**Background**
Small builders, workshops and stores bring goods up through floor hatches and along scaffolds. The operator stands on the upper level, a few metres below a beam, and the load comes from a floor further down. They need an electric chain hoist for 500 kg that one person can carry to the site, hang from a beam clamp and plug in.

**Goals**
- Lift and lower 500 kg over at least 5 m of hook travel.
- Average at least 2.4 m/min upward with the full load.
- Hold 625 kg with the supply off.
- If a load snags, pull no harder than the weight of 800 kg.
- Be worked from a hand control, with an emergency stop, that hangs at least 1.4 m below the upper hook.
- Stop the load when the control is let go, when the stop is pressed, at either end of travel, and when the supply fails.
- Keep the slack chain from hanging loose.

**Constraints**
- 5,000 hoists a year.
- Mass, with chain and everything attached: at most 25 kg.
- Length along the beam: at most 450 mm. From the seat of the upper hook to that of the raised load hook: at most 600 mm.
- Both hooks must take a ring or sling 18 mm thick and keep it from slipping out.
- Supply: 230 V, 50 Hz, single phase, from an earthed 16 A socket.
- Duty: two minutes of running at full load in any ten.
- Used outdoors in dust and splashing water: IP54.

The designer's answer:

**What hangs on the chain**

500 kg pulls with 4.9 kN. The snag limit allows 800 kg, so I set the overload device at 725 kg, or 7.1 kN.

The first choice is one fall of chain or two. Two falls halve the pull, but at equal stress the chain is half as heavy per metre and twice as long, so no mass is saved. The lower block also needs a sheave, which costs headroom, and the slack doubles. I take one fall.

A 5 mm chain would carry 4,905 / 39.3 = 125 N/mm². A 6.3 x 19 chain carries 4,905 / 62.3 = 79 N/mm², a tenth of the 800 N/mm² of grade T. It costs about 2 kg more over 6.5 m. I accept that, because this chain will be dragged through site dirt and oiled by hand. With 343 links, one length also serves sites a metre deeper than the brief asks.

The chain wheel has four pockets and pays out 8 x 19 = 152 mm a turn. More pockets would run smoother but lengthen the lever and so raise the torque. With four, the lever swings between 21.6 and 25.1 mm, so the wheel needs at most 4,905 x 0.0251 = 123 N m. Set to 7.1 kN at the mean lever of 24.2 mm, the overload device lets 172 N m reach the wheel. At the shortest lever that is 172 / 0.0216 = 8.0 kN, and I size the load path for it.

The upper hook stands over the loaded fall, 24 mm in front of the wheel's axis, so the hoist hangs true under load. The front hanger bolt is then almost in line with the pull and takes nearly all of it: 8,000 / (2 x 36.6) = 109 N/mm² in double shear on an M8 thread.

**A motor on one side, gears on the other**

With motor and gears both on one side of the chain, the hoist would hang askew from its hook. I put them on opposite sides and pass a 12 mm pinion shaft through a 13 mm bore in the chain wheel. Each side gets a cover 171 mm long. With the 47 mm body and a 1 mm gasket, that makes 390 mm.

The load takes 221 W at the hook. Three spur stages and the wheel should return 87%, so the motor must give about 254 W. A capacitor motor runs from one phase, and two equal windings let it reverse by changing which of them the capacitor feeds.

A four-pole motor at about 1,340 rpm would need 1.6 N m even at the brief's lowest speed. At the same bore and flux density that means about 1.6 times the active iron: some 40 mm more length and about 2 kg. I choose two poles, for 1.0 N m at 2,680 rpm.

The reduction is 84/11 x 52/11 x 50/12 = 150.4. Two stages would need about 12.3 each, and a 12-tooth module 1.5 pinion would then drive a wheel some 220 mm across, wider than the 168 mm body. With three stages the largest pitch circle is 75 mm. Pinions of 11 teeth need a profile shift of 0.35 to escape undercut; they get 0.4. At rated load the last mesh carries 118.7 / 0.0375 = 3.2 kN on a face 22 mm wide, which calls for case-hardened 16MnCr5.

**Slipping and holding**

The overload clutch sits in the first gear wheel, where 9.4 N m is enough; at the chain wheel it would have to slip at 172 N m. Five disc springs press two wet linings with 2.1 kN: 2 x 0.12 x 2,100 x 0.0187 = 9.4 N m. Its locknut lies outside the gear lid, so it is set under test load without opening the grease room.

The brake must work without a supply. A separate brake magnet would add a coil, a rectifier and wiring. Instead the stator is longer than its rotor, and its last laminations magnetise a six-pole pull rotor that draws the armature off the end shield. When the field dies, a 130 N spring sets the brake: 130 x 0.4 x 0.0405 = 2.1 N m. The rated load, with no help from friction, turns the motor with 118.7 / 150.4 = 0.79 N m.

A sinking load could keep a capacitor motor excited. The rocker, the stop button and the limit switches therefore have two poles each: one breaks the supply, the other the capacitor's loop.

**A wet middle**

Chain brings in water, so I treat the centre body as a wet room. The wheel bearings are sealed, a lip seal closes the wheel's bore round the pinion shaft, the limit switches are IP67, and the wires leave through a rubber bush. The electrics sit under the gear cover, which a foam gasket seals. The motor is closed; only its cover is vented, for the fan.

Two ductile-iron guide halves keep the chain in its pockets and leave the swinging falls 0.8 mm a side. A steel stripper peels it off into a cloth bag. Near each end of travel a sprung cup on the chain lifts a plunger, which trips its switch at about 2.2 of 4.6 mm. If the switch fails, the clutch is the last resort.

**Making 5,000 a year**

This volume pays for dies. The body, motor plate, gear case, lid and covers are die-cast A380, with drafted walls and machining mainly at fits, joint faces and threads. The two covers share one form, so their tooling makes 10,000 a year; only the core with the air openings differs. The hanger, guide halves and end shield are sand-cast, being thick and in steel or iron. Hooks are forged 42CrMo4: at slip their M12 x 1.5 shanks carry 8,000 / 88 = 91 N/mm². The pendant is moulded in flame-retardant ABS. Chain, bearings, springs for clutch and rotor, linings, switches, capacitor and glands are bought.

Assembly starts in the open body: guide, wheel, stripper, plungers and switches. From the other side follow the output stage, gear case, pinion shaft, clutch and lid. The electrics are wired while the body is open. The motor is built on its plate and closes the body, its socket sliding onto the pinion shaft. Covers, hanger, chain and bag come last.

**Check against the brief**

- Travel: 322 slack links x 19, less 95 mm for stop, spring and cup, gives 6.02 m, against 5 m. Met.
- Speed: 2,680 / 150.4 x 0.152 = 2.71 m/min, against 2.4. Met by calculation. The motor gives 1.0 x 150.4 x 0.87 = 131 N m against 123 at the longest lever. The 87% is an estimate, to be measured on the first hoists.
- Holding 625 kg: met by calculation with new linings, at 9.4 x 19.7 / 0.0251 = 7.4 kN, or 750 kg. The clutch is the weaker link; after 0.6 mm of wear, at 8 N m and through the last two stages, it still holds 8 x 19.7 / 0.0251 = 6.3 kN, or 640 kg, at the longest lever. That is 2% over on an estimated friction, so worn linings have to be measured. With the clutch at 700 kg, the load brake must hold the 625 kg, which its sizing has yet to show.
- Snag limit: missed by a little. The clutch slips at 725 kg on the mean lever, but at 8.0 kN, or about 810 kg, on the shortest. A setting of 700 kg would cure that, but worn linings would then hold less than 625 kg. Once the load brake named under Stopping does the holding, the clutch must be set to 700 kg: 700 x 24.2 / 21.6 = 784 kg. That is only 2% inside the limit, so the spread of the slip point has to be measured.
- Pendant: 1.77 m of cable between its glands, with a slightly shorter strain wire to carry the pull. It hangs over 1.7 m below the upper hook, against 1.4 m. Met.
- Stopping: met for release, stop button and both ends of travel: the brake's 2.1 N m exceed the load's 0.79, and the buffers give 60 mm to stop in. Missed in one case: if the supply fails while lowering, or the fuse or thermal cut-out opens, the load may keep sinking until the rocker is let go, and could come down on someone. Before a hoist is sold, a screw-type load brake, as in hand chain hoists, must sit between clutch and chain wheel, so that the load can't drive the motor. Its size and its heat in lowering have to be worked out, and it will use some of the 4 kg and 60 mm still free. Of the length it can have 30 mm, as the two covers share one form and grow together. The model still lacks the load brake and has the clutch set to 725 kg.
- Slack chain: the bag is laid out for all 6.1 m; how it piles up is to be tested.
- Mass: 21 kg budgeted, of 25. Met, to be confirmed on the scale.
- Length 390 mm of 450, hook to hook 512 mm of 600: both met.
- Hooks: about 21 mm clear past the open latch for the 18 mm asked, and a spring shuts it behind the sling. Met.
- Supply: 230 V and 2.4 A from an earthed 16 A plug. Met. The cord is only 0.35 m long, so an extension lead must reach the socket, and a splash-proof plug must replace the plain one.
- Duty and IP54: to be tested.

The trade-off I watch most is that the clutch lies between brake and load. Wear lowers its slip point in lifting, to an estimated 620 kg after 0.6 mm, so it needs a yearly trial. With the load brake, worn linings can no longer drop the load. From a setting of 700 kg they come down to 700 x 8 / 9.4 = 596 kg, still enough to lift 500. The brake gap also needs resetting from 0.7 to 0.5 mm. Near the top, a turning load hook brushes the bag aside; if trials show it catching the cloth, the bag's front must be cut further back below the hem, which has to stay midway between the falls.

design.py (build123d, millimetres) builds the pieces and their assembly, and ends with product, the parts list, where each made piece names the folder of its shop programs. Its other words: bodies: what moves as one, the first standing still; joins: how the copies of a body hold; joints: a tree, each at 0 in the pose drawn; after: joints that move first; stops: copies that meet at the end of a range; couples: gears, screws, belts and cables; followers: pushed along until they touch; springs: their two ends; cables: drawn only; order: each copy with the way it comes from, and how far; show: about six seconds of the product at work; stands: false if it is held, hung or bolted down; mounted: what a wall, door or bench holds; along: threaded on before the wire is fixed; carries: the load of its use; yearly: how many are made in a year; spec: the ratings, loads, sizes and flows of such a product; drives: what moves each axis; tools: tool points with their payload; harnesses: wires and cables with their ends, holds and runs, cut to length; fills: oil, gas, sand, potting or vacuum in a vessel, not drawn; tolerances: datums, sizes and fits that matter, by piece. Part 1 of 5:

FILE: design.py
"""Electric chain hoist: 500 kg, one fall, 230 V.

The main axis runs along x, the motor at -x. Pieces about this axis are built along their own z,
with their x along the hoist's y; on_x() stands them in the hoist. Heights count from the main axis.
"""
import math
from functools import cache

from build123d import *


AXIS_Z = 454  # main axis above the pendant's lowest corner
DRAFT, BLEND, CORNER = 2, 1.2, 2.7  # die castings: draft of cores and bosses, radius at their roots, and in plan
MOULD_ROOT = 0.6  # plastic mouldings: radius at the roots of bosses and blades
DIE_STOCK, SAND_STOCK, FORGE_STOCK = 0.5, 1.5, 1.25  # on the machined faces of die castings, sand castings and forgings

# Ratings
LOAD_KG = 500
LIFT = 6000
MOTOR_RPM = 2680  # two poles, under the rated load
MOTOR_NM = 1.0  # the rated load asks 0.9; it starts with 1.4 and pulls out at 1.9
EFFICIENCY = 0.87  # three spur stages and the pocket wheel
SLIP_KG = 725  # setting of the clutch

# Load chain
WIRE, PITCH, LINK_W, LINKS = 6.3, 19, 21, 343
POCKETS = 4
FLAT_R = (PITCH + WIRE) / 2 + (PITCH - WIRE) / math.sqrt(2)  # a seated flat link from the axis
FALL = (PITCH - WIRE) / 2 + (PITCH + WIRE) / math.sqrt(2)  # a seated upright link, and the mean line of each fall
HINGE_R = math.hypot(FLAT_R, (PITCH + WIRE) / 2)  # as the wheel turns, the falls swing between FLAT_R and this
WHEEL_TURN = 2 * math.degrees(math.acos(FLAT_R / HINGE_R)) - 180 / POCKETS  # with the hook at its top, both falls hang on their mean lines
FEED = 2 * POCKETS * PITCH  # chain paid out in one turn of the wheel
FALL_LINKS, GUIDED_LINKS = 11, 5  # from the hook holder up to the front pocket; from the back pocket down to the bag

# Centre body
BODY_X, BODY_Y, BODY_TOP, BODY_BOTTOM, BODY_R = 23.5, 84, 84, -85, 8
JOINT_X = -11.5  # between body and motor plate
BAND, BAND_X, RAMP = 3, 11.5, 2.5  # the recessed band: depth, end, and its slope up to the rim
LUG_Y, LUG_TOP = 45, 96
WEB, WALL, RIB_ROOT = 4, 3.5, 1.5
FLOOR_X = BODY_X - WEB
NOTCH_X, PLATE_NOTCH, PLATE_NOTCH_DRAFT = 14.8, 40.1, 5  # the floor's opening for the chain guide
RIM_BREAK = 0.3  # of the motor plate's faced rim, which stands proud of the band
HANGER_HOLE, DOWEL_D, DOWEL_SLIP, DOWEL_DEEP = 8.2, 5, 5.03, 9
HANGER_BOLTS = [(-24, 81), (24, 81)]
COVER_SCREWS = [(y, z) for y in (-74, 74) for z in (-74.5, 71.5)]
BODY_SCREWS = [(y, z) for y in (-72, 72) for z in (-34, 52)]
BODY_SCREW_X = -17  # seat of their sunk heads
BODY_DOWELS = [(-74.5, 9), (54, 74.5)]
BODY_HUB, SMALL_BOSS, CASE_BOSS_X, COVER_PIN_X = 56, 11, 15, 11
RIM_POCKETS = [(side * y, z) for side in (-1, 1) for y, z in ((19.5, 89.5), (28.5, 89.5), (75.5, 78.5), (79, -80))], 4.5  # core out thick places, under covers and hanger
BOSS_POCKETS = [(side * 75.5, z) for side in (-1, 1) for z in (-34, 52)], 7.5
DOWEL_POCKETS = [(-76, 9), (54, 76)], 6
CORE_PIN = {5: 3.7, 6: 4.5}  # leads of tapped holes
THREAD_DEEP = {3: 6.5, 4: 9, 6: 17}  # of blind holes in the castings
GLANDS_Z = (-8, 24)  # pendant cable and mains cord, in the back wall
GLAND_Y, GLAND_PAD_Y, GLAND_THREAD, GLAND_PITCH, GLAND_SEAT = BODY_Y - BAND - 0.6, 75.6, 16, 1.5, 22.5
CLIP_AT, CLIP_X = (0, 66), -4  # holds the front limit switch's wires
CLIP_D, CLIP_T, CLIP_W, CLIP_H, CLIP_REACH = 4, 1.2, 10, 2.6, 10
WIRE_WINDOW = (58.5, -5, 15, 38)  # y, z, width and height, into the gear cover
WINDOW_R, WINDOW_DRAFT, BUSH_SQUEEZE, BUSH_RIM, BUSH_LIP = 6, 5, 0.3, 2, 1
BUSH_HOLES = {"mains": (13, 6), "motor": (5.3, 5.6), "limits": (-2.8, 6.6), "pendant": (-12, 7.6)}  # above the window's middle, and bore
LEAD_HOLE, GROMMET_D, GROMMET_PANEL = (38.5, 9), 10, 1.5  # for the motor's leads

# Covers
COVER_L, COVER_Y, COVER_Z, COVER_DRAFT = 171, 73.5, 67, 1.25
COVER_WALL, FLANGE, FLANGE_ROOT, FLANGE_RIM = 2.6, 2.5, 1, 1.8
COVER_CHAMFER, END_CHAMFER, COVER_R = 14, 10, 3.5
RIDGE_FOOT, RIDGE_TOP, RIDGE_H, RIDGE_L, RIDGE_R = 16.5, 10, 4.5, 153, 2
KEEL_Z, KEEL_L, KEEL_R, KEEL_ROOT, KEEL_RISE = -76, 29, 1.5, 1.3, 3.5  # next to the flange the lower corners run down to the outer bosses
GUSSET_TOE, GUSSET_H, GUSSET_T, GUSSET_ROOT = (79, 66), 9, 1.8, 0.7
BOSS_Y, BOSS_Z, BOSS_D, BOSS_L, BOSS_RIB, BOSS_DRAFT = (-60, 0, 60), -78, 10.5, 52.5, 3, 0.65
BAG_BOSSES, BOSS_CORE, BOSS_THREAD = [(y, BOSS_Z) for y in BOSS_Y], 7.5, 13
END_PANEL = (90, 76, 8, 0.7)  # width, height, corner, depth
VENT, VENT_PITCH, VENTS = (5, 7), (10.5, 10), (8, 6)
OUTLET, OUTLET_DRAFT, OUTLETS_Y = (7, 28), 3, (14, 24, 34, 44)  # width at the flange and length; the die's halves shut on each other at this draft
LABEL, LABEL_FROM, LABEL_Z = (142, 51, 0.3), 5.5, 3
GASKET, GASKET_FREE, GASKET_PAD = 1, 1.5, 9  # the gear cover squeezes its gasket until it stands on four pads

# Hanger and hooks
HANGER_X, HANGER_Y, HANGER_TOP, HANGER_BRIDGE, EAR_R = 28.5, 44, 117, 98, 11
HANGER_BOSS, HANGER_GAP, HANGER_ROOT = 2, 2 * BODY_X + 0.2, 2
TOP_HOOK_Z, TOP_HOOK_TURN = 119.5, -15
COLLAR_D = 22
SHANK_D, SHANK_L, HOOK_THREAD, HOOK_NUT_D, HOOK_NUT_H, HOOK_PIN_Z = 15, 17, 12, 22, 9, 6.2
HOOK_PITCH, HOOK_PIN, RIVET_D, SHANK_HOLE, NUT_ROOM = 1.5, 3, 3, SHANK_D + 0.5, HOOK_NUT_D + 2
NUT_SPIGOT, PIN_SPRING = 3, 0.3  # the nut's spigot, and how much wider a spring pin is than its hole
NUT_SLOTS, NUT_SLOT_W, NUT_SLOT_Z = 3, HOOK_PIN + 0.5, HOOK_PIN_Z - 2  # across the nut; one meets the pin's hole every 0.25 along the thread
HOOK_SECTIONS = [  # inner edge, outer edge and thickness, from the collar to the point
    ((-6, 2), (7, 2), 13.5), ((-4.5, 10), (8, 9), 13.5), ((-2.5, 20), (16, 17.5), 15), ((2.5, 32), (27.5, 28), 16.5),
    ((12, 43.5), (36, 41), 17.5), ((15.5, 53.5), (38.5, 54.5), 18), ((13, 61), (33.5, 70), 18), ((7.5, 64.5), (20, 82.5), 18),
    ((0, 65.5), (1, 86.5), 18), ((-7, 64.5), (-14, 82.5), 17), ((-12.5, 60.5), (-25, 72.5), 15), ((-16.5, 54.5), (-28.5, 59.5), 12.5),
    ((-20.5, 45.5), (-30.5, 48.5), 10), ((-24.5, 38.5), (-33, 41), 8.5), ((-27, 35.5), (-33, 37), 6), ((-29, 34.5), (-31.5, 35), 2.5)]
HOOK_FLANK = [(0.04, 0.42), (0.15, 0.86), (0.28, 1), (0.48, 0.94), (0.7, 0.79), (0.87, 0.58), (0.97, 0.29)]  # of each section: share of its depth, and of its thickness there
HOOK_SEAT = 65.5  # from the collar
LATCH_LUG, LATCH_PIVOT = 4.5, (-9.5, 12)
LATCH_LUG_OUTLINE = [(2, 32), (-9.4, 21.2), (-13, 13), (-10.2, 2), (2, 2)]
LATCH_WIRE, LATCH_LEGS = 0.5, ((-5.2, 18), (6.55, 12.4))  # the spring's ends, from the rivet
LATCH_COIL, LATCH_PITCH, LATCH_SPRING_Y, LATCH_TAIL, LATCH_KNEE = 2.6, 0.55, 4.4, 4, 1
LATCH_L, LATCH_W, LATCH_T, LATCH_BACK, LATCH_FROM, LATCH_BEND, RIVET_GRIP = 32.5, 11.8, 1, 6.5, 3, 0.8, 12
LATCH_SHUT, LATCH_SWING = -10.5, 48

# Hook holder, buffer and end stop
HOLDER_D, HOLDER_TOP, HOLDER_H, HOLDER_TURN = 52, -182.5, 77, -17
HOLDER_CONES = (39, 11), (38, 13)  # at its top and its foot: diameter of the end, and height
HOLDER_BOLT_Y, HOLDER_BOLT_Z, HOLDER_SEAT, HOLDER_HOLE, HOLDER_WELL = 16.5, -31, 9.5, 8.4, 20
HOOK_GAP = 2  # between holder and collar
HOLDER_FLOOR = SHANK_L - HOOK_GAP - 9  # under the thrust bearing
THRUST_D, THRUST_H, THRUST_BALL, THRUST_Z = 28, 9, 4.762, HOLDER_FLOOR - HOLDER_H  # 51102
HOLDER_ROOMS = [(SHANK_HOLE, -HOLDER_H, THRUST_Z), (THRUST_D + 0.5, THRUST_Z, THRUST_Z + 10), (NUT_ROOM, THRUST_Z + 10, THRUST_Z + 19)]  # shank, bearing and nut
LAST_LINK_Z, LINK_L = -FALL_LINKS * PITCH - WIRE - HOLDER_TOP, PITCH + 2 * WIRE
LAST_POCKET = (LAST_LINK_Z, LINK_L + 1.2, LINK_W + 0.8, WIRE / 2 + 0.3)  # middle, length, width and depth, for the largest EN 818-7 link with its weld
LINK_PEG = (LAST_LINK_Z - WIRE / 2 - 0.5, PITCH - WIRE - 1, LINK_W - 2 * WIRE - 1, LAST_POCKET[-1])
UPRIGHT_POCKET = (LAST_LINK_Z + PITCH, LINK_L + 1, WIRE + 0.6, LINK_W / 2 + 0.5)
MOUTH_POCKET = (LAST_LINK_Z + 2 * PITCH, LINK_L + 1, LINK_W + 1, WIRE / 2 + 0.6)
CUP_D, CUP_H, CUP_T, CUP_TOP, CUP_HOLE, CUP_BEND = 38, 11, 1.5, -92, LINK_W + 1, 1.5
BUFFER_D, BUFFER_WIRE, BUFFER_COILS = 27, 2, 11
BUFFER_L = CUP_TOP - CUP_T - HOLDER_TOP
STOP_D, STOP_H, STOP_LINK_Z, STOP_SCREW_Z, STOP_SCREW_SEAT = 35, 23, 21.3, 14.9, 8
STOP_SLOT, STOP_NUT_SLOT = (LINK_W + 1.5, WIRE + 0.7), (16.5, 10.3)

# Chain bag
BAG_MID_X, BAG_X, BAG_BACK, BAG_TOP, BAG_HEM, CLOTH = GASKET / 2, BODY_X + BOSS_L + GASKET / 2, 117, -92.5, 20, 1
BAG_FLOOR, BAG_SEAMS = -348, (19, 108)
BAG_LAP = 10  # front and back are sewn so far inside the sides and the floor
BAG_SECTIONS = [  # height, left, right, front, back, corner radius, depth of the folds, how far they have run sideways
    (-150, -69, 81, 5, 124, 8, 2, 0), (-200, -70.5, 83, 5, 124, 10, 4, 0.2), (-260, -73, 84.5, 5, 124, 12, 4.5, 0.6), (-312, -74, 84, 5, 124, 14, 4, 1),
    (-335, -69, 81, 6.5, 123, 22, 1.5, 1), (BAG_FLOOR, -57, 70, 16, 115, 27, 0, 1)]
BAG_FOLDS = [(0, 0), (1.5, 0.1), (0.1, 0.5), (0.3, -0.2), (-0.1, 0.5), (1.5, 0.3), (0, 0)]  # along each side, inward: at the top and the foot
FRAME_W, FRAME_T, FRAME_GAP, HEM_GAP = 16, 2, 44, 1  # the frame's ends leave room for the slack end's cup, and the front strip ties them
STRIP_T, STRIP_L, SIDE_T = 1.5, 147, 2
BAG_FRONT = (STRIP_T - CLOTH) / 2  # strip and hem stand midway between the falls, so that both cups pass them
WEBBING, SEAM = 25, 8  # the hem's band, and how far the cloth is sewn up inside it
STRIP_SCREWS_X, SIDE_SCREWS_Y, HEM_SCREW_Z, HEM_R = (-41, 41), (12, 59, 106), -101, 5
SIDE_Y, SIDE_Z = (-6, 123), (-111.5, -71)
HEAP_MID, HEAP_OUTER, HEAP_LAYER, HEAP_TURNS = (6, 65.5), (60.5, 45.5), 17.5, (11, 0.25, 6.5)  # slack chain, coiled: turns down, inward and up
HEAP_CREST = 31  # from the inner coil up to where the chain turns down to the end stop

# Ball bearings: bore, outside, width
BEARINGS = {"6005": (25, 47, 12), "6003": (17, 35, 10), "6201": (12, 32, 10), "6002": (15, 32, 9), "6000": (10, 26, 8), "609": (9, 24, 7), "608": (8, 22, 7), "626": (6, 19, 6)}
GRIP, SEAT_GRIP = 0.01, 0.015  # of a journal in its bearing, k6, and of a bearing in its seat, N7
SEAT_PLAY, JOURNAL_PLAY = 0.012, 0.01  # of a ring that slides in its seat, H7, or on its journal, g6
HOUSED = ("608", "626", "6201")  # these are pressed into their seats and slide on their journals; the others are pressed onto their shafts and slide into their seats
LEAD_IN, END_PLAY = 0.5, 0.2  # at the mouth of a seat, and behind one bearing of each shaft
RELIEF, RELIEF_W = 0.4, 1.3  # for the grinding wheel, beside a journal's shoulder
CENTRE, SMALL_CENTRE = 4, 2.5  # centre holes of ground shafts
SLIP_FIT, RUNNING_FIT = 0.03, 0.05  # off a shaft, under a hub that stays and one that slides
CIRCLIPS = {10: (9.6, 1, 3.3, 1.8, 2.8), 12: (11.5, 1, 3.3, 1.8, 3.3), 20: (19, 1.2, 4, 2.6, 3.6)}  # DIN 471: groove, thickness, lug, back, gap

# Pocket wheel and chain guide
WHEEL_R, WHEEL_X, WHEEL_SHOULDER, GROOVE_R, GROOVE_W, GROOVE_ROOT, WHEEL_BORE = 28, 14, 31, 12.8, 7.4, 1.5, 13
POCKET_FLOOR, POCKET_L, POCKET_W, POCKET_ROOT = FLAT_R - WIRE / 2, PITCH + 2 * WIRE + 0.8, LINK_W + 1, 3
POCKET_FLANK = 40  # the ends of a pocket rise from its floor at this angle, and so stand 5 degrees off square to the chain's pull
SEAL_D, SEAL_W, SEAL_SHAFT, SEAL_ROOT = 16, 4, 9.95, 0.5  # lip seal 10 x 16 x 4
GUIDE_X, GUIDE_Y, GUIDE_R = 14.5, 39, 40.5  # the wheel's bearings begin at GUIDE_X
GUIDE_BOTTOM, GUIDE_RIM, GUIDE_STEP, GUIDE_FOOT, GUIDE_BORE = BODY_BOTTOM + 0.3, 8.5, 6, 6, 2 * WHEEL_R + 2.6
WAY_Y, WAY_PLAY = (FLAT_R + HINGE_R) / 2, HINGE_R - FLAT_R + 1.6  # the ways clear the swinging falls by 0.8 a side
UPRIGHT_WAY, FLAT_WAY = (WAY_Y, LINK_W + WAY_PLAY, 4), (WAY_Y, WIRE + WAY_PLAY, LINK_W / 2 + 1)  # middle, width, depth in each half
WAY_R, WAY_FLARE = WAY_Y + UPRIGHT_WAY[1] / 2 + 0.1, (0.8, 5)
WHEEL_END = GUIDE_X + BEARINGS["6005"][2]
GUIDE_SCREWS, GUIDE_PADS, GUIDE_SCREW_X = [(0, -51.5), (0, -72.5)], [(-24, -72.5), (24, -72.5)], -12
GUIDE_DOWELS, GUIDE_DOWEL_L, GUIDE_DOWEL_X = [(0, -41), (0, -62)], 32, 20.5  # they centre both halves on the wheel
STRIPPER_T, STRIPPER_W, STRIPPER_TOP = 6, 20, -10.5

# Gearing: module, pinion, wheel. The pinions are shifted out and the wheels in
STAGE_1, STAGE_2, STAGE_3 = (0.7, 11, 84), (1, 11, 52), (1.5, 12, 50)
SHIFT, BACKLASH = 0.4, 0.08  # in modules
RATIO_1, RATIO_2, RATIO_3 = (wheel / pinion for _, pinion, wheel in (STAGE_1, STAGE_2, STAGE_3))
CENTRES_1, CENTRES_2, CENTRES_3 = (m * (pinion + wheel) / 2 for m, pinion, wheel in (STAGE_1, STAGE_2, STAGE_3))
RATIO = RATIO_1 * RATIO_2 * RATIO_3
SECOND_ANGLE = 141
CLUTCH_ANGLE = SECOND_ANGLE + math.degrees(math.acos((CENTRES_1**2 + CENTRES_3**2 - CENTRES_2**2) / (2 * CENTRES_1 * CENTRES_3)))
SECOND_AT = (CENTRES_3 * math.cos(math.radians(SECOND_ANGLE)), CENTRES_3 * math.sin(math.radians(SECOND_ANGLE)))
CLUTCH_AT = (CENTRES_1 * math.cos(math.radians(CLUTCH_ANGLE)), CENTRES_1 * math.sin(math.radians(CLUTCH_ANGLE)))
OUTPUT_HEX, SECOND_HEX, DRIVE_HEX, HEX_PLAY, HEX_PILOT = 21, 13, 8, 0.12, 0.25  # the broach's pilot hole is so much over the flats
OUTPUT_CORNERS, SECOND_CORNERS, HEX_ROOT, HUB_ROOT = 24, 14.6, 0.6, 0.8
DRIVE_L, CHIP_ROOM, SOCKET_MOUTH = 12, 4, 10

# Stations along x on the gear side
CASE_X, MID_X, MID_WEB, MID_END, LID_X = 29.5, 57.5, 3, 68.5, 121.5
LID_GASKET, LID_GASKET_FREE, LID_WEB, LID_SEAT, LID_CAP = 0.4, 0.5, 3, 6, 3.5
CASE_FOOT, CASE_END = CASE_X + LID_GASKET, LID_X - LID_GASKET  # the case has a gasket at each end
OUTPUT_X, OUTPUT_END = 31, 53
SECOND_X, SECOND_END, SECOND_HUB = 70, 84, 20
OUTPUT_WEB, SECOND_WEB = (35, 61, 6), (23, 42, 5)  # forged recesses: inside, outside, depth
CLUTCH_X, CLUTCH_FLANGE_X, CLUTCH_D, CLUTCH_BORE, CLUTCH_SLEEVE, CLUTCH_FLATS = 85.5, 87.5, 48, 9, 20, 18
CLUTCH_FLANGE, CLUTCH_PLATE, CLUTCH_LINING, FIRST_W, BUSH_D, BUSH_PROUD = 4, 3.8, 1.5, 10, 24, 0.6
DISC, DISC_H, DISCS = (40, 20.4, 1.5), 2, 5  # B 40, 2.65 high when free: in series they press with 2.1 kN, and the wet linings slip at 9.4 N m; worn by 0.6, at 8 N m
SETTING_THREAD, TAKE_UP = 8, 1.5  # the locknuts that set clutch and brake from outside, and the wear that each can take up
CLUTCH_COLLAR, CLUTCH_SPACER = (26, 2.4, 1.2), (12, 8.2, 2)  # flange, its thickness and spigot; outside, bore and length
CLUTCH_KEY, BRAKE_KEY = (3, 16, 1.8, 1.4), (5, 12, 3, 2.3)  # DIN 6885: width, length, depth in the shaft and in the hub
CLUTCH_KEYWAY = CLUTCH_KEY[0] + 0.02, CLUTCH_BORE / 2 + CLUTCH_KEY[3]  # width, and reach from the axis
FIRST_X = CLUTCH_FLANGE_X + CLUTCH_FLANGE + CLUTCH_LINING
PRESSURE_X = FIRST_X + FIRST_W + CLUTCH_LINING
DISCS_X = PRESSURE_X + CLUTCH_PLATE
DISCS_END = DISCS_X + DISCS * DISC_H
CLUTCH_KEY_X, CLUTCH_FLATS_X, CLUTCH_HUB_END = FIRST_X + FIRST_W / 2, PRESSURE_X - TAKE_UP, DISCS_END - CLUTCH_COLLAR[2] - TAKE_UP
CLUTCH_NUT_X = LID_X + BEARINGS["608"][2] + CLUTCH_SPACER[2]
CLUTCH_THREAD, FLOAT = (CLUTCH_NUT_X - TAKE_UP, CLUTCH_NUT_X + 11), 0.7  # a nut draws its shaft along, so the far bearing has room behind it
PINION_FROM, PINION_BAR, PINION_X, PINION_NECK = -40, 12, FIRST_X - 2, (6.4, 9)  # the neck lets the hob run out
CASE_ROOM = [((0, 0), 40), (SECOND_AT, 27.2), (CLUTCH_AT, 30.2)]  # round the three wheels
CASE_SCREWS = [(27, -39), (2, 51), (39.5, 26), (-49, -36.5)]  # the first two pass through dowel sleeves
SLEEVE_D, SLEEVE_SLIP, SLEEVE_L, SLEEVE_DEEP = 8, 8.04, 8, 4.2  # the sleeves sit tight in the body and the case's top; the case's foot and the lid slip over them
SLEEVE_POSITION = 0.02  # the zone in which each of their seats is bored; the slip takes up the worst of two pairs
CASE_WALL, CASE_COLUMN, CASE_EAR = 5, 13.6, 10.3  # at the foot
LID_WALL, LID_EAR, LID_SCREW, LID_THREAD = 4, 8.4, (-58.5, 52), 11  # the lid is flush with the case's drafted top; a fifth screw holds its lobe round the second shaft
GREASE_WAYS, GREASE_WAY_D = [(0, -30), (10, 28)], 12  # through the case's middle wall, for grease below and air above
FILLER_AT, FILLER_X, FILLER, FILLER_HEAD = (-54, 12), LID_X + 8, (10, 1, 8), (14, 3, 5)  # the vent plug: thread, pitch and length; collar, height and key

# Electrics under the gear cover
PANEL_X, PANEL_T, PANEL_Y, PANEL_Z, PANEL_NOTCH = 142, 1.5, 50, (-42, 49), 21  # a socket reaches the clutch's nut through the notch
PANEL_BEND, PANEL_TAB = 2 * PANEL_T - PANEL_Y, 30
ARM_BEND, ARM_L, TIE_BAR, TIE_WINDOW, TIES_Z = 46, 36, 5, 14, (-12, -28)  # the arm to which the wires are tied
ARM_Z, ARM_W, TIES_X = sum(TIES_Z) / 2, TIES_Z[0] - TIES_Z[1] + TIE_BAR, PANEL_X - PANEL_T - ARM_L + TIE_BAR + TIE_WINDOW / 2
PANEL_SCREWS, EARTH_AT = [(24, 2), (-36, 34)], (24, -17)
CAPACITOR_D, CAPACITOR_L, CAPACITOR_X, CAPACITOR_Z = 40, 70, 169, 29
CAPACITOR_TAGS = [(x, y) for x in (-8, 8) for y in (-3.5, 3.5)]
STRIP_AT, STRIP_HOLES, POLES, POLE_PITCH, POLES_W, POLE_H = (-12, -31), (-24, 24), 8, 8, 16.5, 3.4
STRIP_H, FUSE, FUSE_FLOOR, FUSE_TOWER, FUSE_CAP = 6.4, (5.2, 20), 4, (11, 27), (8, 1, 8)  # the cap's thread, pitch and length
FUSE_X = (POLES + 1) * POLE_PITCH / 2 + 1  # the holder stands beside the live pole

# Limit switches
PLUNGER_Y, PLUNGER_D, PLUNGER_HEAD, PLUNGER_TOP, PLUNGER_TRAVEL = 47, 6, 22, -68, 4.6
PLUNGER_HEAD_T, PLUNGER_BOSS_TOP, PLUNGER_SPRING_TOP = 2.5, -70.5, -81
PLUNGER_BOSS, PLUNGER_PAD_X, PLUNGER_POCKETS = (GUIDE_Y + 1.7, PLUNGER_Y + 7), 7, ([(side * PLUNGER_Y, -77.5) for side in (-1, 1)], 7)
PLUNGER_STEM, PLUNGER_ROOT, PLUNGER_POCKET, PLUNGER_GROOVE = PLUNGER_D - 0.1, 0.5, 9, (5, 0.75)  # groove for DIN 6799 5
PLUNGER_BORES = [Location((side * PLUNGER_Y, BODY_BOTTOM, 0), (-90, 0, 0)) for side in (-1, 1)]
RETURN_D, RETURN_WIRE, RETURN_COILS, RETURN_FREE = 8, 0.5, 3, 13.5  # the plunger's spring
RETURN_L = PLUNGER_SPRING_TOP - CUP_TOP - PLUNGER_HEAD_T
SWITCH_L, SWITCH_H, SWITCH_T, SWITCH_HOLES = 27.8, 15.9, 14, [(-11.1, 5.15), (11.1, -5.15)]
SWITCH_X, SWITCH_Y, SWITCH_Z, SWITCH_POT = 5, 58.5, -54, (20, 5)
SWITCH_LEADS = {"C1": (0.5, -1.5), "NC1": (3.5, -1.5), "C2": (0.5, 1.5), "NC2": (3.5, 1.5)}  # along and across the switch
LEVER_HINGE, LEVER_L, LEVER_W, LEVER_TILT = (-11.5, 8.2), 26, 10, 11.5  # one lever works both poles
SWITCH_TRIP = 2.2  # lift of a plunger at which its switch opens, give or take 1.2

# Motor and brake: stations along x
STATOR_D, STATOR_BORE, STATOR_SLOTS, AIR_GAP, ROTOR_SLOTS = 102, 54, 24, 0.3, 18
STATOR_YOKE, SLOT_ENDS, STATOR_GRIP, STATOR_PIN = 11.5, (2.2, 3), 0.1, (3, 8)  # the pin holds the stator when the frame is hot
ROTOR_SKEW = 360 / STATOR_SLOTS  # one stator slot, so that the rotor starts under load wherever it stands
FRAME_D, FIN_D, FRAME_X, FRAME_END, TIE_R = 108, 120, -BODY_X - 1.5, -148, 61
FRAME_L, FINS, FIN_T = FRAME_X - FRAME_END, 36, 1.8
SPIGOT_D, SPIGOT_H = STATOR_D - 0.04, 3.5
FRONT_BEARING_X, STATOR_X, STATOR_L, OVERHANG, COIL_HEAD = -30, -51, 70, 19, (STATOR_BORE / 2 + 9, 16.4)  # the heads' mean radius and width
CUT_OUT, CUT_OUT_X, CUT_OUT_TURNS = (15, 7, 3.6), -43, (80, 40)  # round the axis: the cut-out, and the star point
STATOR_PIN_X = STATOR_X - STATOR_L / 2
ROTOR_L, END_RING, STACK_PLAY, ROTOR_SEAT, ROTOR_GRIP = 52, 5.5, 0.5, 18, 0.04
PULL_L, PULL_SEAT, PULL_HUB, PULL_POCKET, PULL_WEB, BRAKE_GAP = 14, 16, 24, 34, 3, 0.5
PULL_SHOULDER = STATOR_X - ROTOR_L - STACK_PLAY
PULL_X = PULL_SHOULDER - END_RING
ARMATURE_X = PULL_X - PULL_L - BRAKE_GAP
PULL_POLES, PULL_SLOT, PULL_SLOT_R = 6, 8, 12.5
BRAKE_D, BRAKE_BORE, LINING_T, BRAKE_FACE_X, BRAKE_KEY_X = 90, 72, 3, -150, -141
ARMATURE_BORE, ARMATURE_HUB, ARMATURE_DISC, ARMATURE_POLE = 15, 32, 4, (52, 9)
BRAKE_KEYWAY = BRAKE_KEY[0] + 0.06, ARMATURE_BORE / 2 + BRAKE_KEY[3]
ARMATURE_L = ARMATURE_X - BRAKE_FACE_X - LINING_T
SPRING_POCKET, BRAKE_SPRING_D, BRAKE_SPRING_WIRE, BRAKE_SPRING_COILS, BRAKE_SPRING_FREE = 10, 24, 2.5, 4, 34.5
BRAKE_SPRING_L = SPRING_POCKET + BRAKE_GAP + PULL_L - PULL_WEB
REAR_BEARING_X, SHIELD_SEAT_X, SHIELD_GRIP_X = -155, -155, -158  # the hub is turned true with its seat, and held there for the brake side
ROTOR_DISC, ROTOR_DISC_H, ROTOR_DISCS = (25, 12.2, 0.7), 1.35, 4  # C 25, 1.6 high when free: with 350 N they keep the shaft against the brake's nut
SHIELD_TOP, SHIELD_BACK, SHIELD_ROOM, SHIELD_HUB, SHIELD_LIP, SHIELD_EAR = FRAME_END + 3, REAR_BEARING_X - BEARINGS["6201"][2], BRAKE_D + 3, 40, 27, 12.5
FAN_X, FAN_L, FAN_D, FAN_FLAT, FAN_BLADES, FAN_DISC, FAN_HUB, FAN_HUB_L = SHIELD_BACK - 2, 16, 106, 5, 9, 2, 17, 9
BRAKE_WASHER = (16, 8.4, 1.6)  # ISO 7089 M8
BRAKE_NUT_X = FAN_X - FAN_HUB_L - BRAKE_WASHER[2]
BRAKE_THREAD = (BRAKE_NUT_X + TAKE_UP, BRAKE_NUT_X - 11)
TIE_BOLTS = [(TIE_R * math.cos(math.radians(a)), TIE_R * math.sin(math.radians(a))) for a in (45, 135, 225, 315)]

# Pendant: built face up about its rocker, its cable toward +y
PENDANT_AT, PENDANT_TURN = (-197.5, -26, -323), (40.5, -13.5, -18.5)
PENDANT_W, PENDANT_TOP, PENDANT_BOTTOM, PENDANT_PART, PENDANT_BACK, PENDANT_WALL = 51, 83, -154, -30, -46, 2.5
PENDANT_LEAN, PENDANT_CHAMFER, BACK_CHAMFER, BACK_FOOT, TOP_CORNER, BOTTOM_CORNER = 0.4, 7, 2.5, 8, (9, 16), (10, 9)
GUARD_H, GUARD_IN, GUARD_FROM, GUARD_TO, GUARD_RAMPS = 8, 18.5, -20, 46, (8, 19)
STOP_Y, STOP_HOLE, STOP_RISE, STOP_TRAVEL, STOP_DEEP = 38.5, 22.3, 30, 5, 36
STOP_BLOCK, STOP_BLOCK_Z, STOP_WIRE_Z, STOP_CONTACTS = (15, 15), 13, -31, {"1": -3.5, "2": 3.5}
ROCKER_KEY, ROCKER_TABS = (19, 26), [(x, y) for x in (-5.5, 5.5) for y in (-10, 0, 10)]
ROCKER, ROCKER_HOLE, ROCKER_RIM, ROCKER_DEEP, ROCKER_TILT = (26, 33), (22.2, 30.2), 2.2, 17, 8
PENDANT_FIELD = (26, 99, -85)  # width, length, middle
PENDANT_SCREWS, PENDANT_SCREW_Z = [(x, y) for x in (-15, 15) for y in (61, -36, -132)], -17
PENDANT_BOSS_Z = PENDANT_SCREW_Z + 4  # where the back's wells meet the case's bosses
PENDANT_WASHER = (7, 3.7, 0.5)  # seals under each screw's head
PENDANT_SEAL, SEAL_SQUEEZE, SEAL_LIP, PENDANT_GLAND_Z, PENDANT_EYE = 1.4, 0.4, 1, -18, (-13, 88)
PENDANT_PAD, PENDANT_ENTRY = 20, 16.2  # for an M16 gland
SLEEVE_FROM, SLEEVE_STRAIGHT, SLEEVE_R, SLEEVE_BEND, SLEEVE_COILS = 27, 14, 36, 58, 7  # the gland's spiral, from its seat
CABLE_D, PENDANT_CABLE = 7.6, 1770  # the mains cord is as thick
PLUG_AT, PLUG_L = (100, 205, -290), 62  # it hangs behind the bag
COIL_AT, COIL_R, COIL_TURNS, COIL_PITCH = (77, 190, -172), 72, 2, 14  # most of the pendant's cable hangs coiled behind the bag
CABLE_LOOP = [(-50, 168, -318), (-73, 171, -320), (-105, 174, -308), (-126, 176, -289), (-142, 176, -262), (-150, 173, -240), (-155, 163, -220), (-161, 142, -208), (-166, 121, -212)]
STRAIN_WIRE, STRAIN_COIL_AT, STRAIN_COIL_R = 1.5, (66, 180, -248), 64  # it is shorter than the cable, and so takes the pull
TAG_W, TAG_T, TAG_LEG, TAG_BEND, TAG_HOLE, TAG_TURN = 11, 2, 6.5, 35, 4, 25  # the wire's eye on the hoist
STRAIN_LOOP = [(-48, 188, -315), (-75, 190, -316), (-110, 192, -305), (-139, 192, -281), (-160, 186, -246), (-167, 165, -226), (-167, 138, -211), (-162, 113, -220), (-159, 100, -240)]
STRAIN_TAIL = [(-163, 102, -238), (-165, 114, -219), (-156, 113, -223), (-143, 112, -235), (-126, 115, -244)]
HOIST_FERRULE, PENDANT_FERRULE = (-40, 83, 68), (-14, 131, -32)

UP = (Align.CENTER, Align.CENTER, Align.MIN)
DOWN = (Align.CENTER, Align.CENTER, Align.MAX)
CUT = Mode.SUBTRACT
FLATS = {2.5: 5, 5: 8, 6: 10, 8: 13}
CLEARANCE, COUNTERBORE = {2.5: 2.9, 4: 4.5, 5: 5.5, 6: 6.6, 8: 8.4}, {5: 10, 6: 11}
WASHER = (10, 5.3, 1)  # ISO 7089 M5: outside, bore, thickness
LOCK_WASHERS = {4: (7.6, 4.4, 0.9), 5: (9.2, 5.4, 1.2)}  # DIN 127 B, likewise, with the widest bore that it allows
UNDER_HEAD = WASHER[2] + LOCK_WASHERS[5][2]
REAM_STOCK, REAM_BEYOND = 0.2, 1
COARSE = {2.5: 0.45, 3: 0.5, 4: 0.7, 5: 0.8, 6: 1, 8: 1.25}


# ---------------------------------------------------------------- features

def slope(degrees):
    return math.tan(math.radians(degrees))


def polar(radius, degrees):
    return radius * math.cos(math.radians(degrees)), radius * math.sin(math.radians(degrees))


def post(places, d, root, tip, draft=0, mode=Mode.ADD):
    """Bosses, cores or holes along z, d across at the tip and wider at the root by their draft."""
    wide = d + 2 * abs(tip - root) * slope(draft)
    with Locations(*[(*at, min(root, tip)) for at in places]):
        if draft:
            Cone(*((wide / 2, d / 2) if root < tip else (d / 2, wide / 2)), abs(tip - root), align=UP, mode=mode)
        else:
            Cylinder(d / 2, abs(tip - root), align=UP, mode=mode)


def tapped(places, d, mouth, end):
    """Blind tapped holes along z; the drill goes two pitches further."""
    way = math.copysign(1, end - mouth)
    post(places, d, mouth, end, mode=CUT)
    post(places, d - COARSE[d], mouth, end + way * 2 * COARSE[d], mode=CUT)


def reamed(places, d, mouth, end):
    """Blind reamed holes along z; the drill goes further."""
    post(places, d, mouth, end, mode=CUT)
    post(places, d - REAM_STOCK, mouth, end + math.copysign(REAM_BEYOND, end - mouth), mode=CUT)


def rib(start, end, thick, root, tip, draft=DRAFT):
    """A drafted rib between two places, standing along z."""
    (ax, ay), (bx, by) = start, end
    length, wide = math.dist(start, end), thick + 2 * abs(tip - root) * slope(draft)
    with BuildSketch(Plane(origin=(ax, ay, 0), x_dir=(ay - by, bx - ax, 0), z_dir=(bx - ax, by - ay, 0))) as section:
        Polygon((-wide / 2, root), (wide / 2, root), (thick / 2, tip), (-thick / 2, tip), align=None)
    extrude(section.sketch, amount=length, dir=(bx - ax, by - ay, 0))


def drafted(outline, wide, narrow, angle=DRAFT, mode=Mode.ADD):
    """Extrudes an outline, with draft, from the height at which it is widest."""
    prism = Solid.extrude(outline.face(), (0, 0, narrow - wide))
    walls = prism.faces().filter_by(Plane.XY, reverse=True)
    add(Pos(0, 0, wide) * prism.draft(walls, Plane((0, 0, 0), z_dir=(0, 0, narrow - wide)), angle), mode=mode)


def corners(sketch):
    """The sharp corners of a sketch."""
    ends = [(edge @ at, edge % at) for edge in sketch.edges() for at in (0, 1)]
    ways = lambda vertex: [along for at, along in ends if (at - Vector(vertex)).length < 0.001]
    return [vertex for vertex in sketch.vertices() if Vector.cross(*ways(vertex)).length > 0.02]


def blend(part, z, radius=BLEND):
    """Rounds the roots of the walls, ribs and bosses that stand on the floor at z."""
    body, roots = part.part, []
    for floor in body.faces().filter_by(Plane.XY).filter_by_position(Axis.Z, z - 0.001, z + 0.001):
        standing = {edge for face in body.faces() if (face.center().Z - z) * floor.normal_at().Z > 0.01 for edge in face.edges()}
        roots += [edge for edge in floor.edges() if edge in standing]
    add(body.fillet(radius, roots), mode=Mode.REPLACE)


def faced(low, high):
    """Takes off the stock below and above these heights."""
    with Locations((0, 0, low)):
        Box(4 * BODY_Y, 4 * BODY_Y, high - low, align=UP, mode=Mode.INTERSECT)


def seat_diameter(name):
    return BEARINGS[name][1] + (-SEAT_GRIP if name in HOUSED else SEAT_PLAY)


def bearing_seat(at, name, mouth, floor):
    post([at], seat_diameter(name), mouth, floor, mode=CUT)
    post([at], seat_diameter(name), mouth, mouth + math.copysign(LEAD_IN, floor - mouth), 45, CUT)


def cored(places, d, mouth, end, draft=3, tip=0.8):
    """Cast holes, d across at the mouth; a blind one has a rounded tip."""
    with BuildPart(mode=Mode.PRIVATE) as pin:
        post([(0, 0)], d - 2 * abs(end - mouth) * slope(draft), mouth, end, draft)
        if tip:
            fillet(pin.edges().filter_by(GeomType.CIRCLE).sort_by(SortBy.RADIUS)[0], tip)
    with Locations(*places):
        add(pin.part, mode=CUT)


def turned(*points, mode=Mode.ADD):
    """Revolves an outline of (diameter, z) about z."""
    with BuildSketch(Plane.XZ) as outline:
        Polygon(*[(d / 2, z) for d, z in points], align=None)
    revolve(outline.sketch, axis=Axis.Z, mode=mode)


def steps(start, *rounds, edge=0.4, inside=False):
    """The outline (diameter, z) of a shaft or a bore, from rounds of (diameter, end) or (diameter, end, chamfer).
    Edges that stand out are chamfered, but not those of a narrow groove."""
    out, way, points = -1 if inside else 1, math.copysign(1, rounds[-1][1] - start), []
    ends = [start, *[step[1] for step in rounds]]
    grooves = [k for k in range(1, len(rounds) - 1) if abs(ends[k + 1] - ends[k]) < 2.2 and rounds[k][0] < min(rounds[k - 1][0], rounds[k + 1][0])]
    for k, (d, end, *own) in enumerate(rounds):
        size = own[0] if own else edge
        for z, other, toward in ((ends[k], k - 1, 1), (end, k + 1, -1)):
            rise = (d - rounds[other][0]) * out if 0 <= other < len(rounds) else d
            if not size or rise <= 0 or other in grooves and rise < 3:
                points.append((d, z))
            else:
                points += [(d - 2 * size * out if rise > 2 * size else rounds[other][0], z), (d, z + size * way * toward)][::toward]
    return list(dict.fromkeys(points))


def shaft(outline, centres=(0, 0)):
    """Revolves a solid shaft, with centre holes of those diameters in its ends."""
    (_, start), (_, end) = outline[0], outline[-1]
    first, last = [math.copysign(d / 2 / slope(30), end - start) for d in centres]
    turned(*dict.fromkeys([(0, start + first), (centres[0], start), *outline, (centres[1], end), (0, end - last)]))


def stepped(start, *rounds, edge=0.4):
    shaft(steps(start, *rounds, edge=edge))


def hollow(outside, inside):
    turned(*outside, *reversed(inside))


def rooted(part, radius, *circles):
    """Rounds a turned piece's edges at these (diameter, z)."""
    fillet([part.edges().filter_by(GeomType.CIRCLE).sort_by_distance((-d / 2, 0, z))[0] for d, z in circles], radius)


def journal(name):
    bore = BEARINGS[name][0]
    return bore + (-JOURNAL_PLAY if name in HOUSED else GRIP)


def journal_to(name, shoulder, way=1):
    """The rounds of a journal that ends at a shoulder."""
    return (journal(name), shoulder - way * RELIEF_W), (BEARINGS[name][0] - RELIEF, shoulder)


def journal_from(name, shoulder, way=1):
    return (BEARINGS[name][0] - RELIEF, shoulder + way * RELIEF_W), (journal(name), shoulder + way * BEARINGS[name][2])


def circlip_groove(size, start, way=1):
    groove, thick, *_ = CIRCLIPS[size]
    return groove, start + way * (thick + 0.1)


def ring(outside, bore, height):
    with BuildPart() as part:
        Cylinder(outside / 2, height, align=UP)
        Cylinder(bore / 2, height, align=UP, mode=CUT)
    return part.part


def hexagon(flats, z0, z1, mode=Mode.ADD, within=0, corner=0):
    """A hexagon along z; with within, the flats that are milled on a round of that diameter."""
    with BuildSketch(Plane.XY.offset(min(z0, z1))) as section:
        if within:
            Circle(within / 2 + 0.5)
        RegularPolygon(flats / 2, 6, major_radius=False, mode=CUT if within else Mode.ADD)
        if corner:
            fillet(section.vertices(), corner)
    extrude(section.sketch, amount=abs(z1 - z0), mode=CUT if within else mode)


def between(*levels, mode=Mode.ADD):
    """Joins outlines at their heights, (sketch, z), by straight walls."""
    loft([Pos(0, 0, z) * outline.face() for outline, z in levels], ruled=True, mode=mode)


def keyway(d, size, middle):
    width, length, depth, _ = size
    with BuildSketch(Plane(origin=(d / 2 - depth, 0, middle), x_dir=(0, 0, 1), z_dir=(1, 0, 0))) as slot:
        SlotOverall(length, width)
    extrude(slot.sketch, amount=depth + 1, mode=CUT)


def broached(width, reach, z0, z1):
    with Locations((0, 0, z0)):
        Box(reach, width, z1 - z0, align=(Align.MIN, Align.CENTER, Align.MIN), mode=CUT)


def pinion(stage):
    """Module, teeth and shift."""
    return stage[0], stage[1], SHIFT


def wheel(stage):
    return stage[0], stage[2], -SHIFT


def tip_diameter(module, teeth, shift):
    return module * (teeth + 2 + 2 * shift)


def root_diameter(module, teeth, shift):
    return module * (teeth - 2.5 + 2 * shift)


@cache
def tooth_gaps(module, teeth, shift):
    """What a hob of 20 degrees takes from the blank; one tooth stands on +x."""
    pressure, nose = math.radians(20), 0.3 * module
    pitch, tip, root = module * teeth / 2, tip_diameter(module, teeth, shift) / 2, root_diameter(module, teeth, shift) / 2
    base = pitch * math.cos(pressure)
    thick = module * (math.pi / 2 + 2 * shift * math.tan(pressure) - BACKLASH / 2)
    depth = pitch - root - nose  # of the middle of the hob's rounded corner
    side = thick / 2 + depth * math.tan(pressure) + nose / math.cos(pressure)
    flank = []
    for normal in (math.pi / 2, math.radians(50), math.radians(28)):  # the root's rounding, as that corner leaves it
        along = depth / math.tan(normal)
        u, v = -along - nose * math.cos(normal), pitch - depth - nose * math.sin(normal)
        flank.append((math.hypot(u, v), (side + along) / pitch + math.atan2(u, v)))
    form = math.hypot(base, max(pitch * math.sin(pressure) - (depth + nose * math.sin(pressure)) / math.sin(pressure), 0))
    form = max(form, flank[-1][0]) + 0.1 * module
    for radius in (form + (tip + 0.05 * module - form) * k / 4 for k in range(5)):
        at = math.acos(base / radius)
        flank.append((radius, thick / 2 / pitch + math.tan(pressure) - pressure - math.tan(at) + at))
    step = 360 / teeth
    falling = [polar(r, math.degrees(a)) for r, a in reversed(flank)]
    rising = [polar(r, step - math.degrees(a)) for r, a in flank]
    with BuildLine() as gap:
        Spline(*falling)
        ThreePointArc(falling[-1], polar(root, step / 2), rising[0])
        Spline(*rising)
        Line(rising[-1], Vector(*falling[0]).rotate(Axis.Z, step))
    return Face(Wire.make_circle(tip + module), [Wire([edge.rotate(Axis.Z, k * step) for k in range(teeth) for edge in gap.edges()])])


def toothed(module, teeth, shift, z0, z1):
    extrude(Pos(0, 0, z0) * tooth_gaps(module, teeth, shift), amount=z1 - z0, dir=(0, 0, 1), mode=CUT)


def meshing(turn, teeth, at, other_teeth, other_at):
    """How a gear stands that meshes with one turned by turn."""
    toward = math.degrees(math.atan2(other_at[1] - at[1], other_at[0] - at[0]))
    return (toward + 180 + 180 / other_teeth + (toward - turn) * teeth / other_teeth) % (360 / other_teeth)


# ---------------------------------------------------------------- centre body

def body_outline(inset=0.0, floor=0.0, corner=1.5):
    side, top, lug, crown, bottom = BODY_Y - inset, BODY_TOP - inset, LUG_Y - inset, LUG_TOP - inset, BODY_BOTTOM + floor
    with BuildSketch() as outline:
        Polygon((-side, bottom), (side, bottom), (side, top), (lug, top), (lug, crown), (-lug, crown), (-lug, top), (-side, top), align=None)
        if corner:
            fillet([v for v in outline.vertices() if abs(v.X) > side - 0.01 and v.Y > 0], BODY_R - inset)
            fillet(corners(outline), corner)
    return outline.sketch


def wall_bosses(places, d, way):
    """Bosses that run into the wall which lies that way."""
    with Locations(*[Vector(*at) + Vector(*way) * d for at in places]):
        SlotCenterToCenter(2 * d, d, rotation=90 * way[1], mode=CUT)


def room_outline(screw_boss, deep):
    """The room in either half of the centre body, at their joint; the deep one has the seats of glands and plungers."""
    plain = body_outline(BAND + WALL, WALL, 0)
    with BuildSketch() as room:
        add(plain)
        wall_bosses(HANGER_BOLTS, HANGER_HOLE + 6, (0, 1))
        wall_bosses(BODY_SCREWS[:2], screw_boss, (-1, 0))
        wall_bosses(BODY_SCREWS[2:], screw_boss, (1, 0))
        wall_bosses(BODY_DOWELS[:1], 2 * DOWEL_D, (-1, 0))
        wall_bosses(BODY_DOWELS[1:], 2 * DOWEL_D, (0, 1))
        with Locations(*[tuple(v + math.copysign(SMALL_BOSS / 2, v) for v in at) for at in COVER_SCREWS]):
            RectangleRounded(2 * SMALL_BOSS, 2 * SMALL_BOSS, SMALL_BOSS / 2, mode=CUT)
        if deep:
            with Locations((GLAND_PAD_Y, sum(GLANDS_Z) / 2)):
                Trapezoid(GLANDS_Z[1] - GLANDS_Z[0] + 28, 4, 45, rotation=90, align=(Align.CENTER, Align.MAX), mode=CUT)
            with Locations(*[(side * sum(PLUNGER_BOSS) / 2, PLUNGER_BOSS_TOP + 0.2) for side in (-1, 1)]):
                Rectangle(PLUNGER_BOSS[1] - PLUNGER_BOSS[0], 20, align=(Align.CENTER, Align.MAX), mode=CUT)
        fillet(corners(room), CORNER)
    return room.sketch


def guide_notch(half, joint, end, draft):
    """Opens the body's floor for the chain guide."""
    with BuildSketch() as notch:
        with Locations((0, BODY_BOTTOM)):
            Rectangle(2 * half, 5 * WALL)
    drafted(notch.sketch, joint, end, draft, CUT)


def guide_spine(width):
    """The boss that takes the guide's dowels and screws."""
    with BuildSketch() as spine:
        SlotCenterPoint((Vector(*GUIDE_DOWELS[0]) + Vector(*GUIDE_SCREWS[1])) / 2, GUIDE_DOWELS[0], width)
    return spine.sketch


def hubs_outline(*hubs):
    """Bearing hubs, (place, diameter), that run into each other."""
    with BuildSketch() as outline:
        for at, d in hubs:
            with Locations(at):
                Circle(d / 2)
        fillet(corners(outline), CORNER)
    return outline.sketch


def case_outline(grow, column=0.0, ear=0.0):
    """The gear case's room, grown all round, with screw columns and the lid screw's ear of those diameters or, if they are negative, less them."""
    circles = [(Vector(*at), r + grow) for at, r in CASE_ROOM]
    normals = [math.degrees(math.atan2((b - a).Y, (b - a).X) - math.acos((ra - rb) / (b - a).length)) for (a, ra), (b, rb) in zip(circles, circles[1:] + circles[:1])]
    with BuildSketch() as outline:
        with BuildLine():
            for k, (at, r) in enumerate(circles):
                following, next_r = circles[(k + 1) % len(circles)]
                CenterArc(at, r, normals[k - 1], (normals[k] - normals[k - 1]) % 360)
                Line(at + Vector(*polar(r, normals[k])), following + Vector(*polar(next_r, normals[k])))
        make_face()
        if column:
            for places, d in ((CASE_SCREWS, column), ([LID_SCREW], ear)):
                with Locations(*places):
                    Circle(abs(d) / 2, mode=Mode.ADD if d > 0 else CUT)
            offset(amount=math.copysign(CORNER, column))
            offset(amount=-math.copysign(CORNER, column))
    return outline.sketch


def window_outline(grow=0.0):
    with BuildSketch() as outline:
        RectangleRounded(*[size + 2 * grow for size in WIRE_WINDOW[2:]], WINDOW_R + grow)
    return outline.sketch


def switch_screws():
    return [(side * (SWITCH_Y - along), SWITCH_Z - across) for side in (-1, 1) for along, across in SWITCH_HOLES]

def hanger_rib(at):
    """Leads the load from the wheel's hub to a hanger bolt; it rises clear of the chain guide."""
    with BuildPart() as part:
        rib((0, 0), at, 2.5, FLOOR_X, JOINT_X)
        turned((BODY_HUB - 8, FLOOR_X), (BODY_HUB - 8, GUIDE_X + 1), (2 * GUIDE_Y, GUIDE_X + 1), (2 * LUG_TOP, JOINT_X), (2 * LUG_TOP, FLOOR_X), mode=Mode.INTERSECT)
    return part.part


@cache
def body_casting():
    joint, pads, top = JOINT_X - DIE_STOCK, GUIDE_X - DIE_STOCK, CASE_X + DIE_STOCK
    main, second, ribs = BEARINGS["6005"][1], BEARINGS["6002"], [hanger_rib(at) for at in HANGER_BOLTS]
    with BuildPart() as body:
        between((body_outline(BAND + 0.45, 0.55), joint), (body_outline(BAND, 0.1), BAND_X), (body_outline(), BAND_X + RAMP), (body_outline(0.3, 0.3), BODY_X))
        drafted(room_outline(12, True), joint, FLOOR_X, mode=CUT)
        # bosses and ribs inside
        post([(0, 0)], BODY_HUB, FLOOR_X, pads, 3)
        post([SECOND_AT], second[1] + 6, FLOOR_X, FLOOR_X - 3, 3)
        drafted(guide_spine(SMALL_BOSS), FLOOR_X, pads, 3)
        post(GUIDE_PADS, 7, FLOOR_X, pads, 3)
        post(CASE_SCREWS, SMALL_BOSS, FLOOR_X, CASE_BOSS_X, 3)
        post(switch_screws(), 7, FLOOR_X, SWITCH_X, DRAFT)
        post([CLIP_AT], 7.5, FLOOR_X, CLIP_X, DRAFT)
        add(ribs)
        fillet([e for e in body.edges(Select.NEW) if e.center().Y > BODY_HUB and e.center().Z < FLOOR_X - 1], RIB_ROOT)
        for at in CASE_SCREWS + GUIDE_SCREWS[1:]:
            rib((0, 0), at, 2.5, FLOOR_X, GUIDE_X + 1, 5)
        blend(body, FLOOR_X)
        guide_notch(PLUNGER_BOSS[0], joint, NOTCH_X, DRAFT)
        # the gear case's seat and the hubs in it
        drafted(case_outline(CASE_WALL + 0.3, CASE_COLUMN + 0.6, CASE_EAR + 0.6), BODY_X, top, 2.5)
        drafted(case_outline(1), top, BODY_X, 4, CUT)
        drafted(hubs_outline(((0, 0), main + 9), (SECOND_AT, second[1] + 8)), BODY_X, top, 3)
        blend(body, BODY_X)
        post(COVER_SCREWS, GASKET_PAD, BODY_X, BODY_X + GASKET, 10)
        # cores
        cored([(0, 0)], main - DIE_STOCK, pads, WHEEL_END - DIE_STOCK)
        cored([(0, 0)], main - 4, WHEEL_END - DIE_STOCK, top, 5, 0)
        cored([SECOND_AT], second[1] - DIE_STOCK, top, CASE_X - second[2] + DIE_STOCK, 3.5)
        cored([SECOND_AT], second[1] - 5, top, CASE_X - second[2] - 0.7, 3.5)
        cored(HANGER_BOLTS, HANGER_HOLE - DIE_STOCK, joint, BODY_X, 1.7, 0)
        cored(COVER_SCREWS, 6.6, joint, COVER_PIN_X, 2, 0)
        cored(COVER_SCREWS, CORE_PIN[5], BODY_X + GASKET, COVER_PIN_X, 2.7, 0)
        cored(BODY_SCREWS, CORE_PIN[6], joint, JOINT_X + 15, 2.5)
        cored(BODY_DOWELS, CORE_PIN[5], joint, JOINT_X + DOWEL_DEEP)
        cored(GUIDE_SCREWS, CORE_PIN[5], pads, BODY_X, 3, 0)
        cored(GUIDE_DOWELS, CORE_PIN[5], pads, GUIDE_DOWEL_X, 4)
        cored(CASE_SCREWS, CORE_PIN[5], top, CASE_BOSS_X, 2.5, 0)
        for pockets, end in ((RIM_POCKETS, 12), (BOSS_POCKETS, 9.5), (DOWEL_POCKETS, 3), (PLUNGER_POCKETS, 7.5)):
            cored(*pockets, BODY_X, end)
        cored(PLUNGER_BORES, PLUNGER_POCKET - DIE_STOCK, 0, PLUNGER_SPRING_TOP - BODY_BOTTOM - DIE_STOCK, 4)
        cored(PLUNGER_BORES, PLUNGER_D - DIE_STOCK, 0, PLUNGER_BOSS_TOP - BODY_BOTTOM - 2)
        drafted(Pos(*WIRE_WINDOW[:2]) * window_outline(), FLOOR_X, BODY_X, WINDOW_DRAFT, CUT)
    return body.part
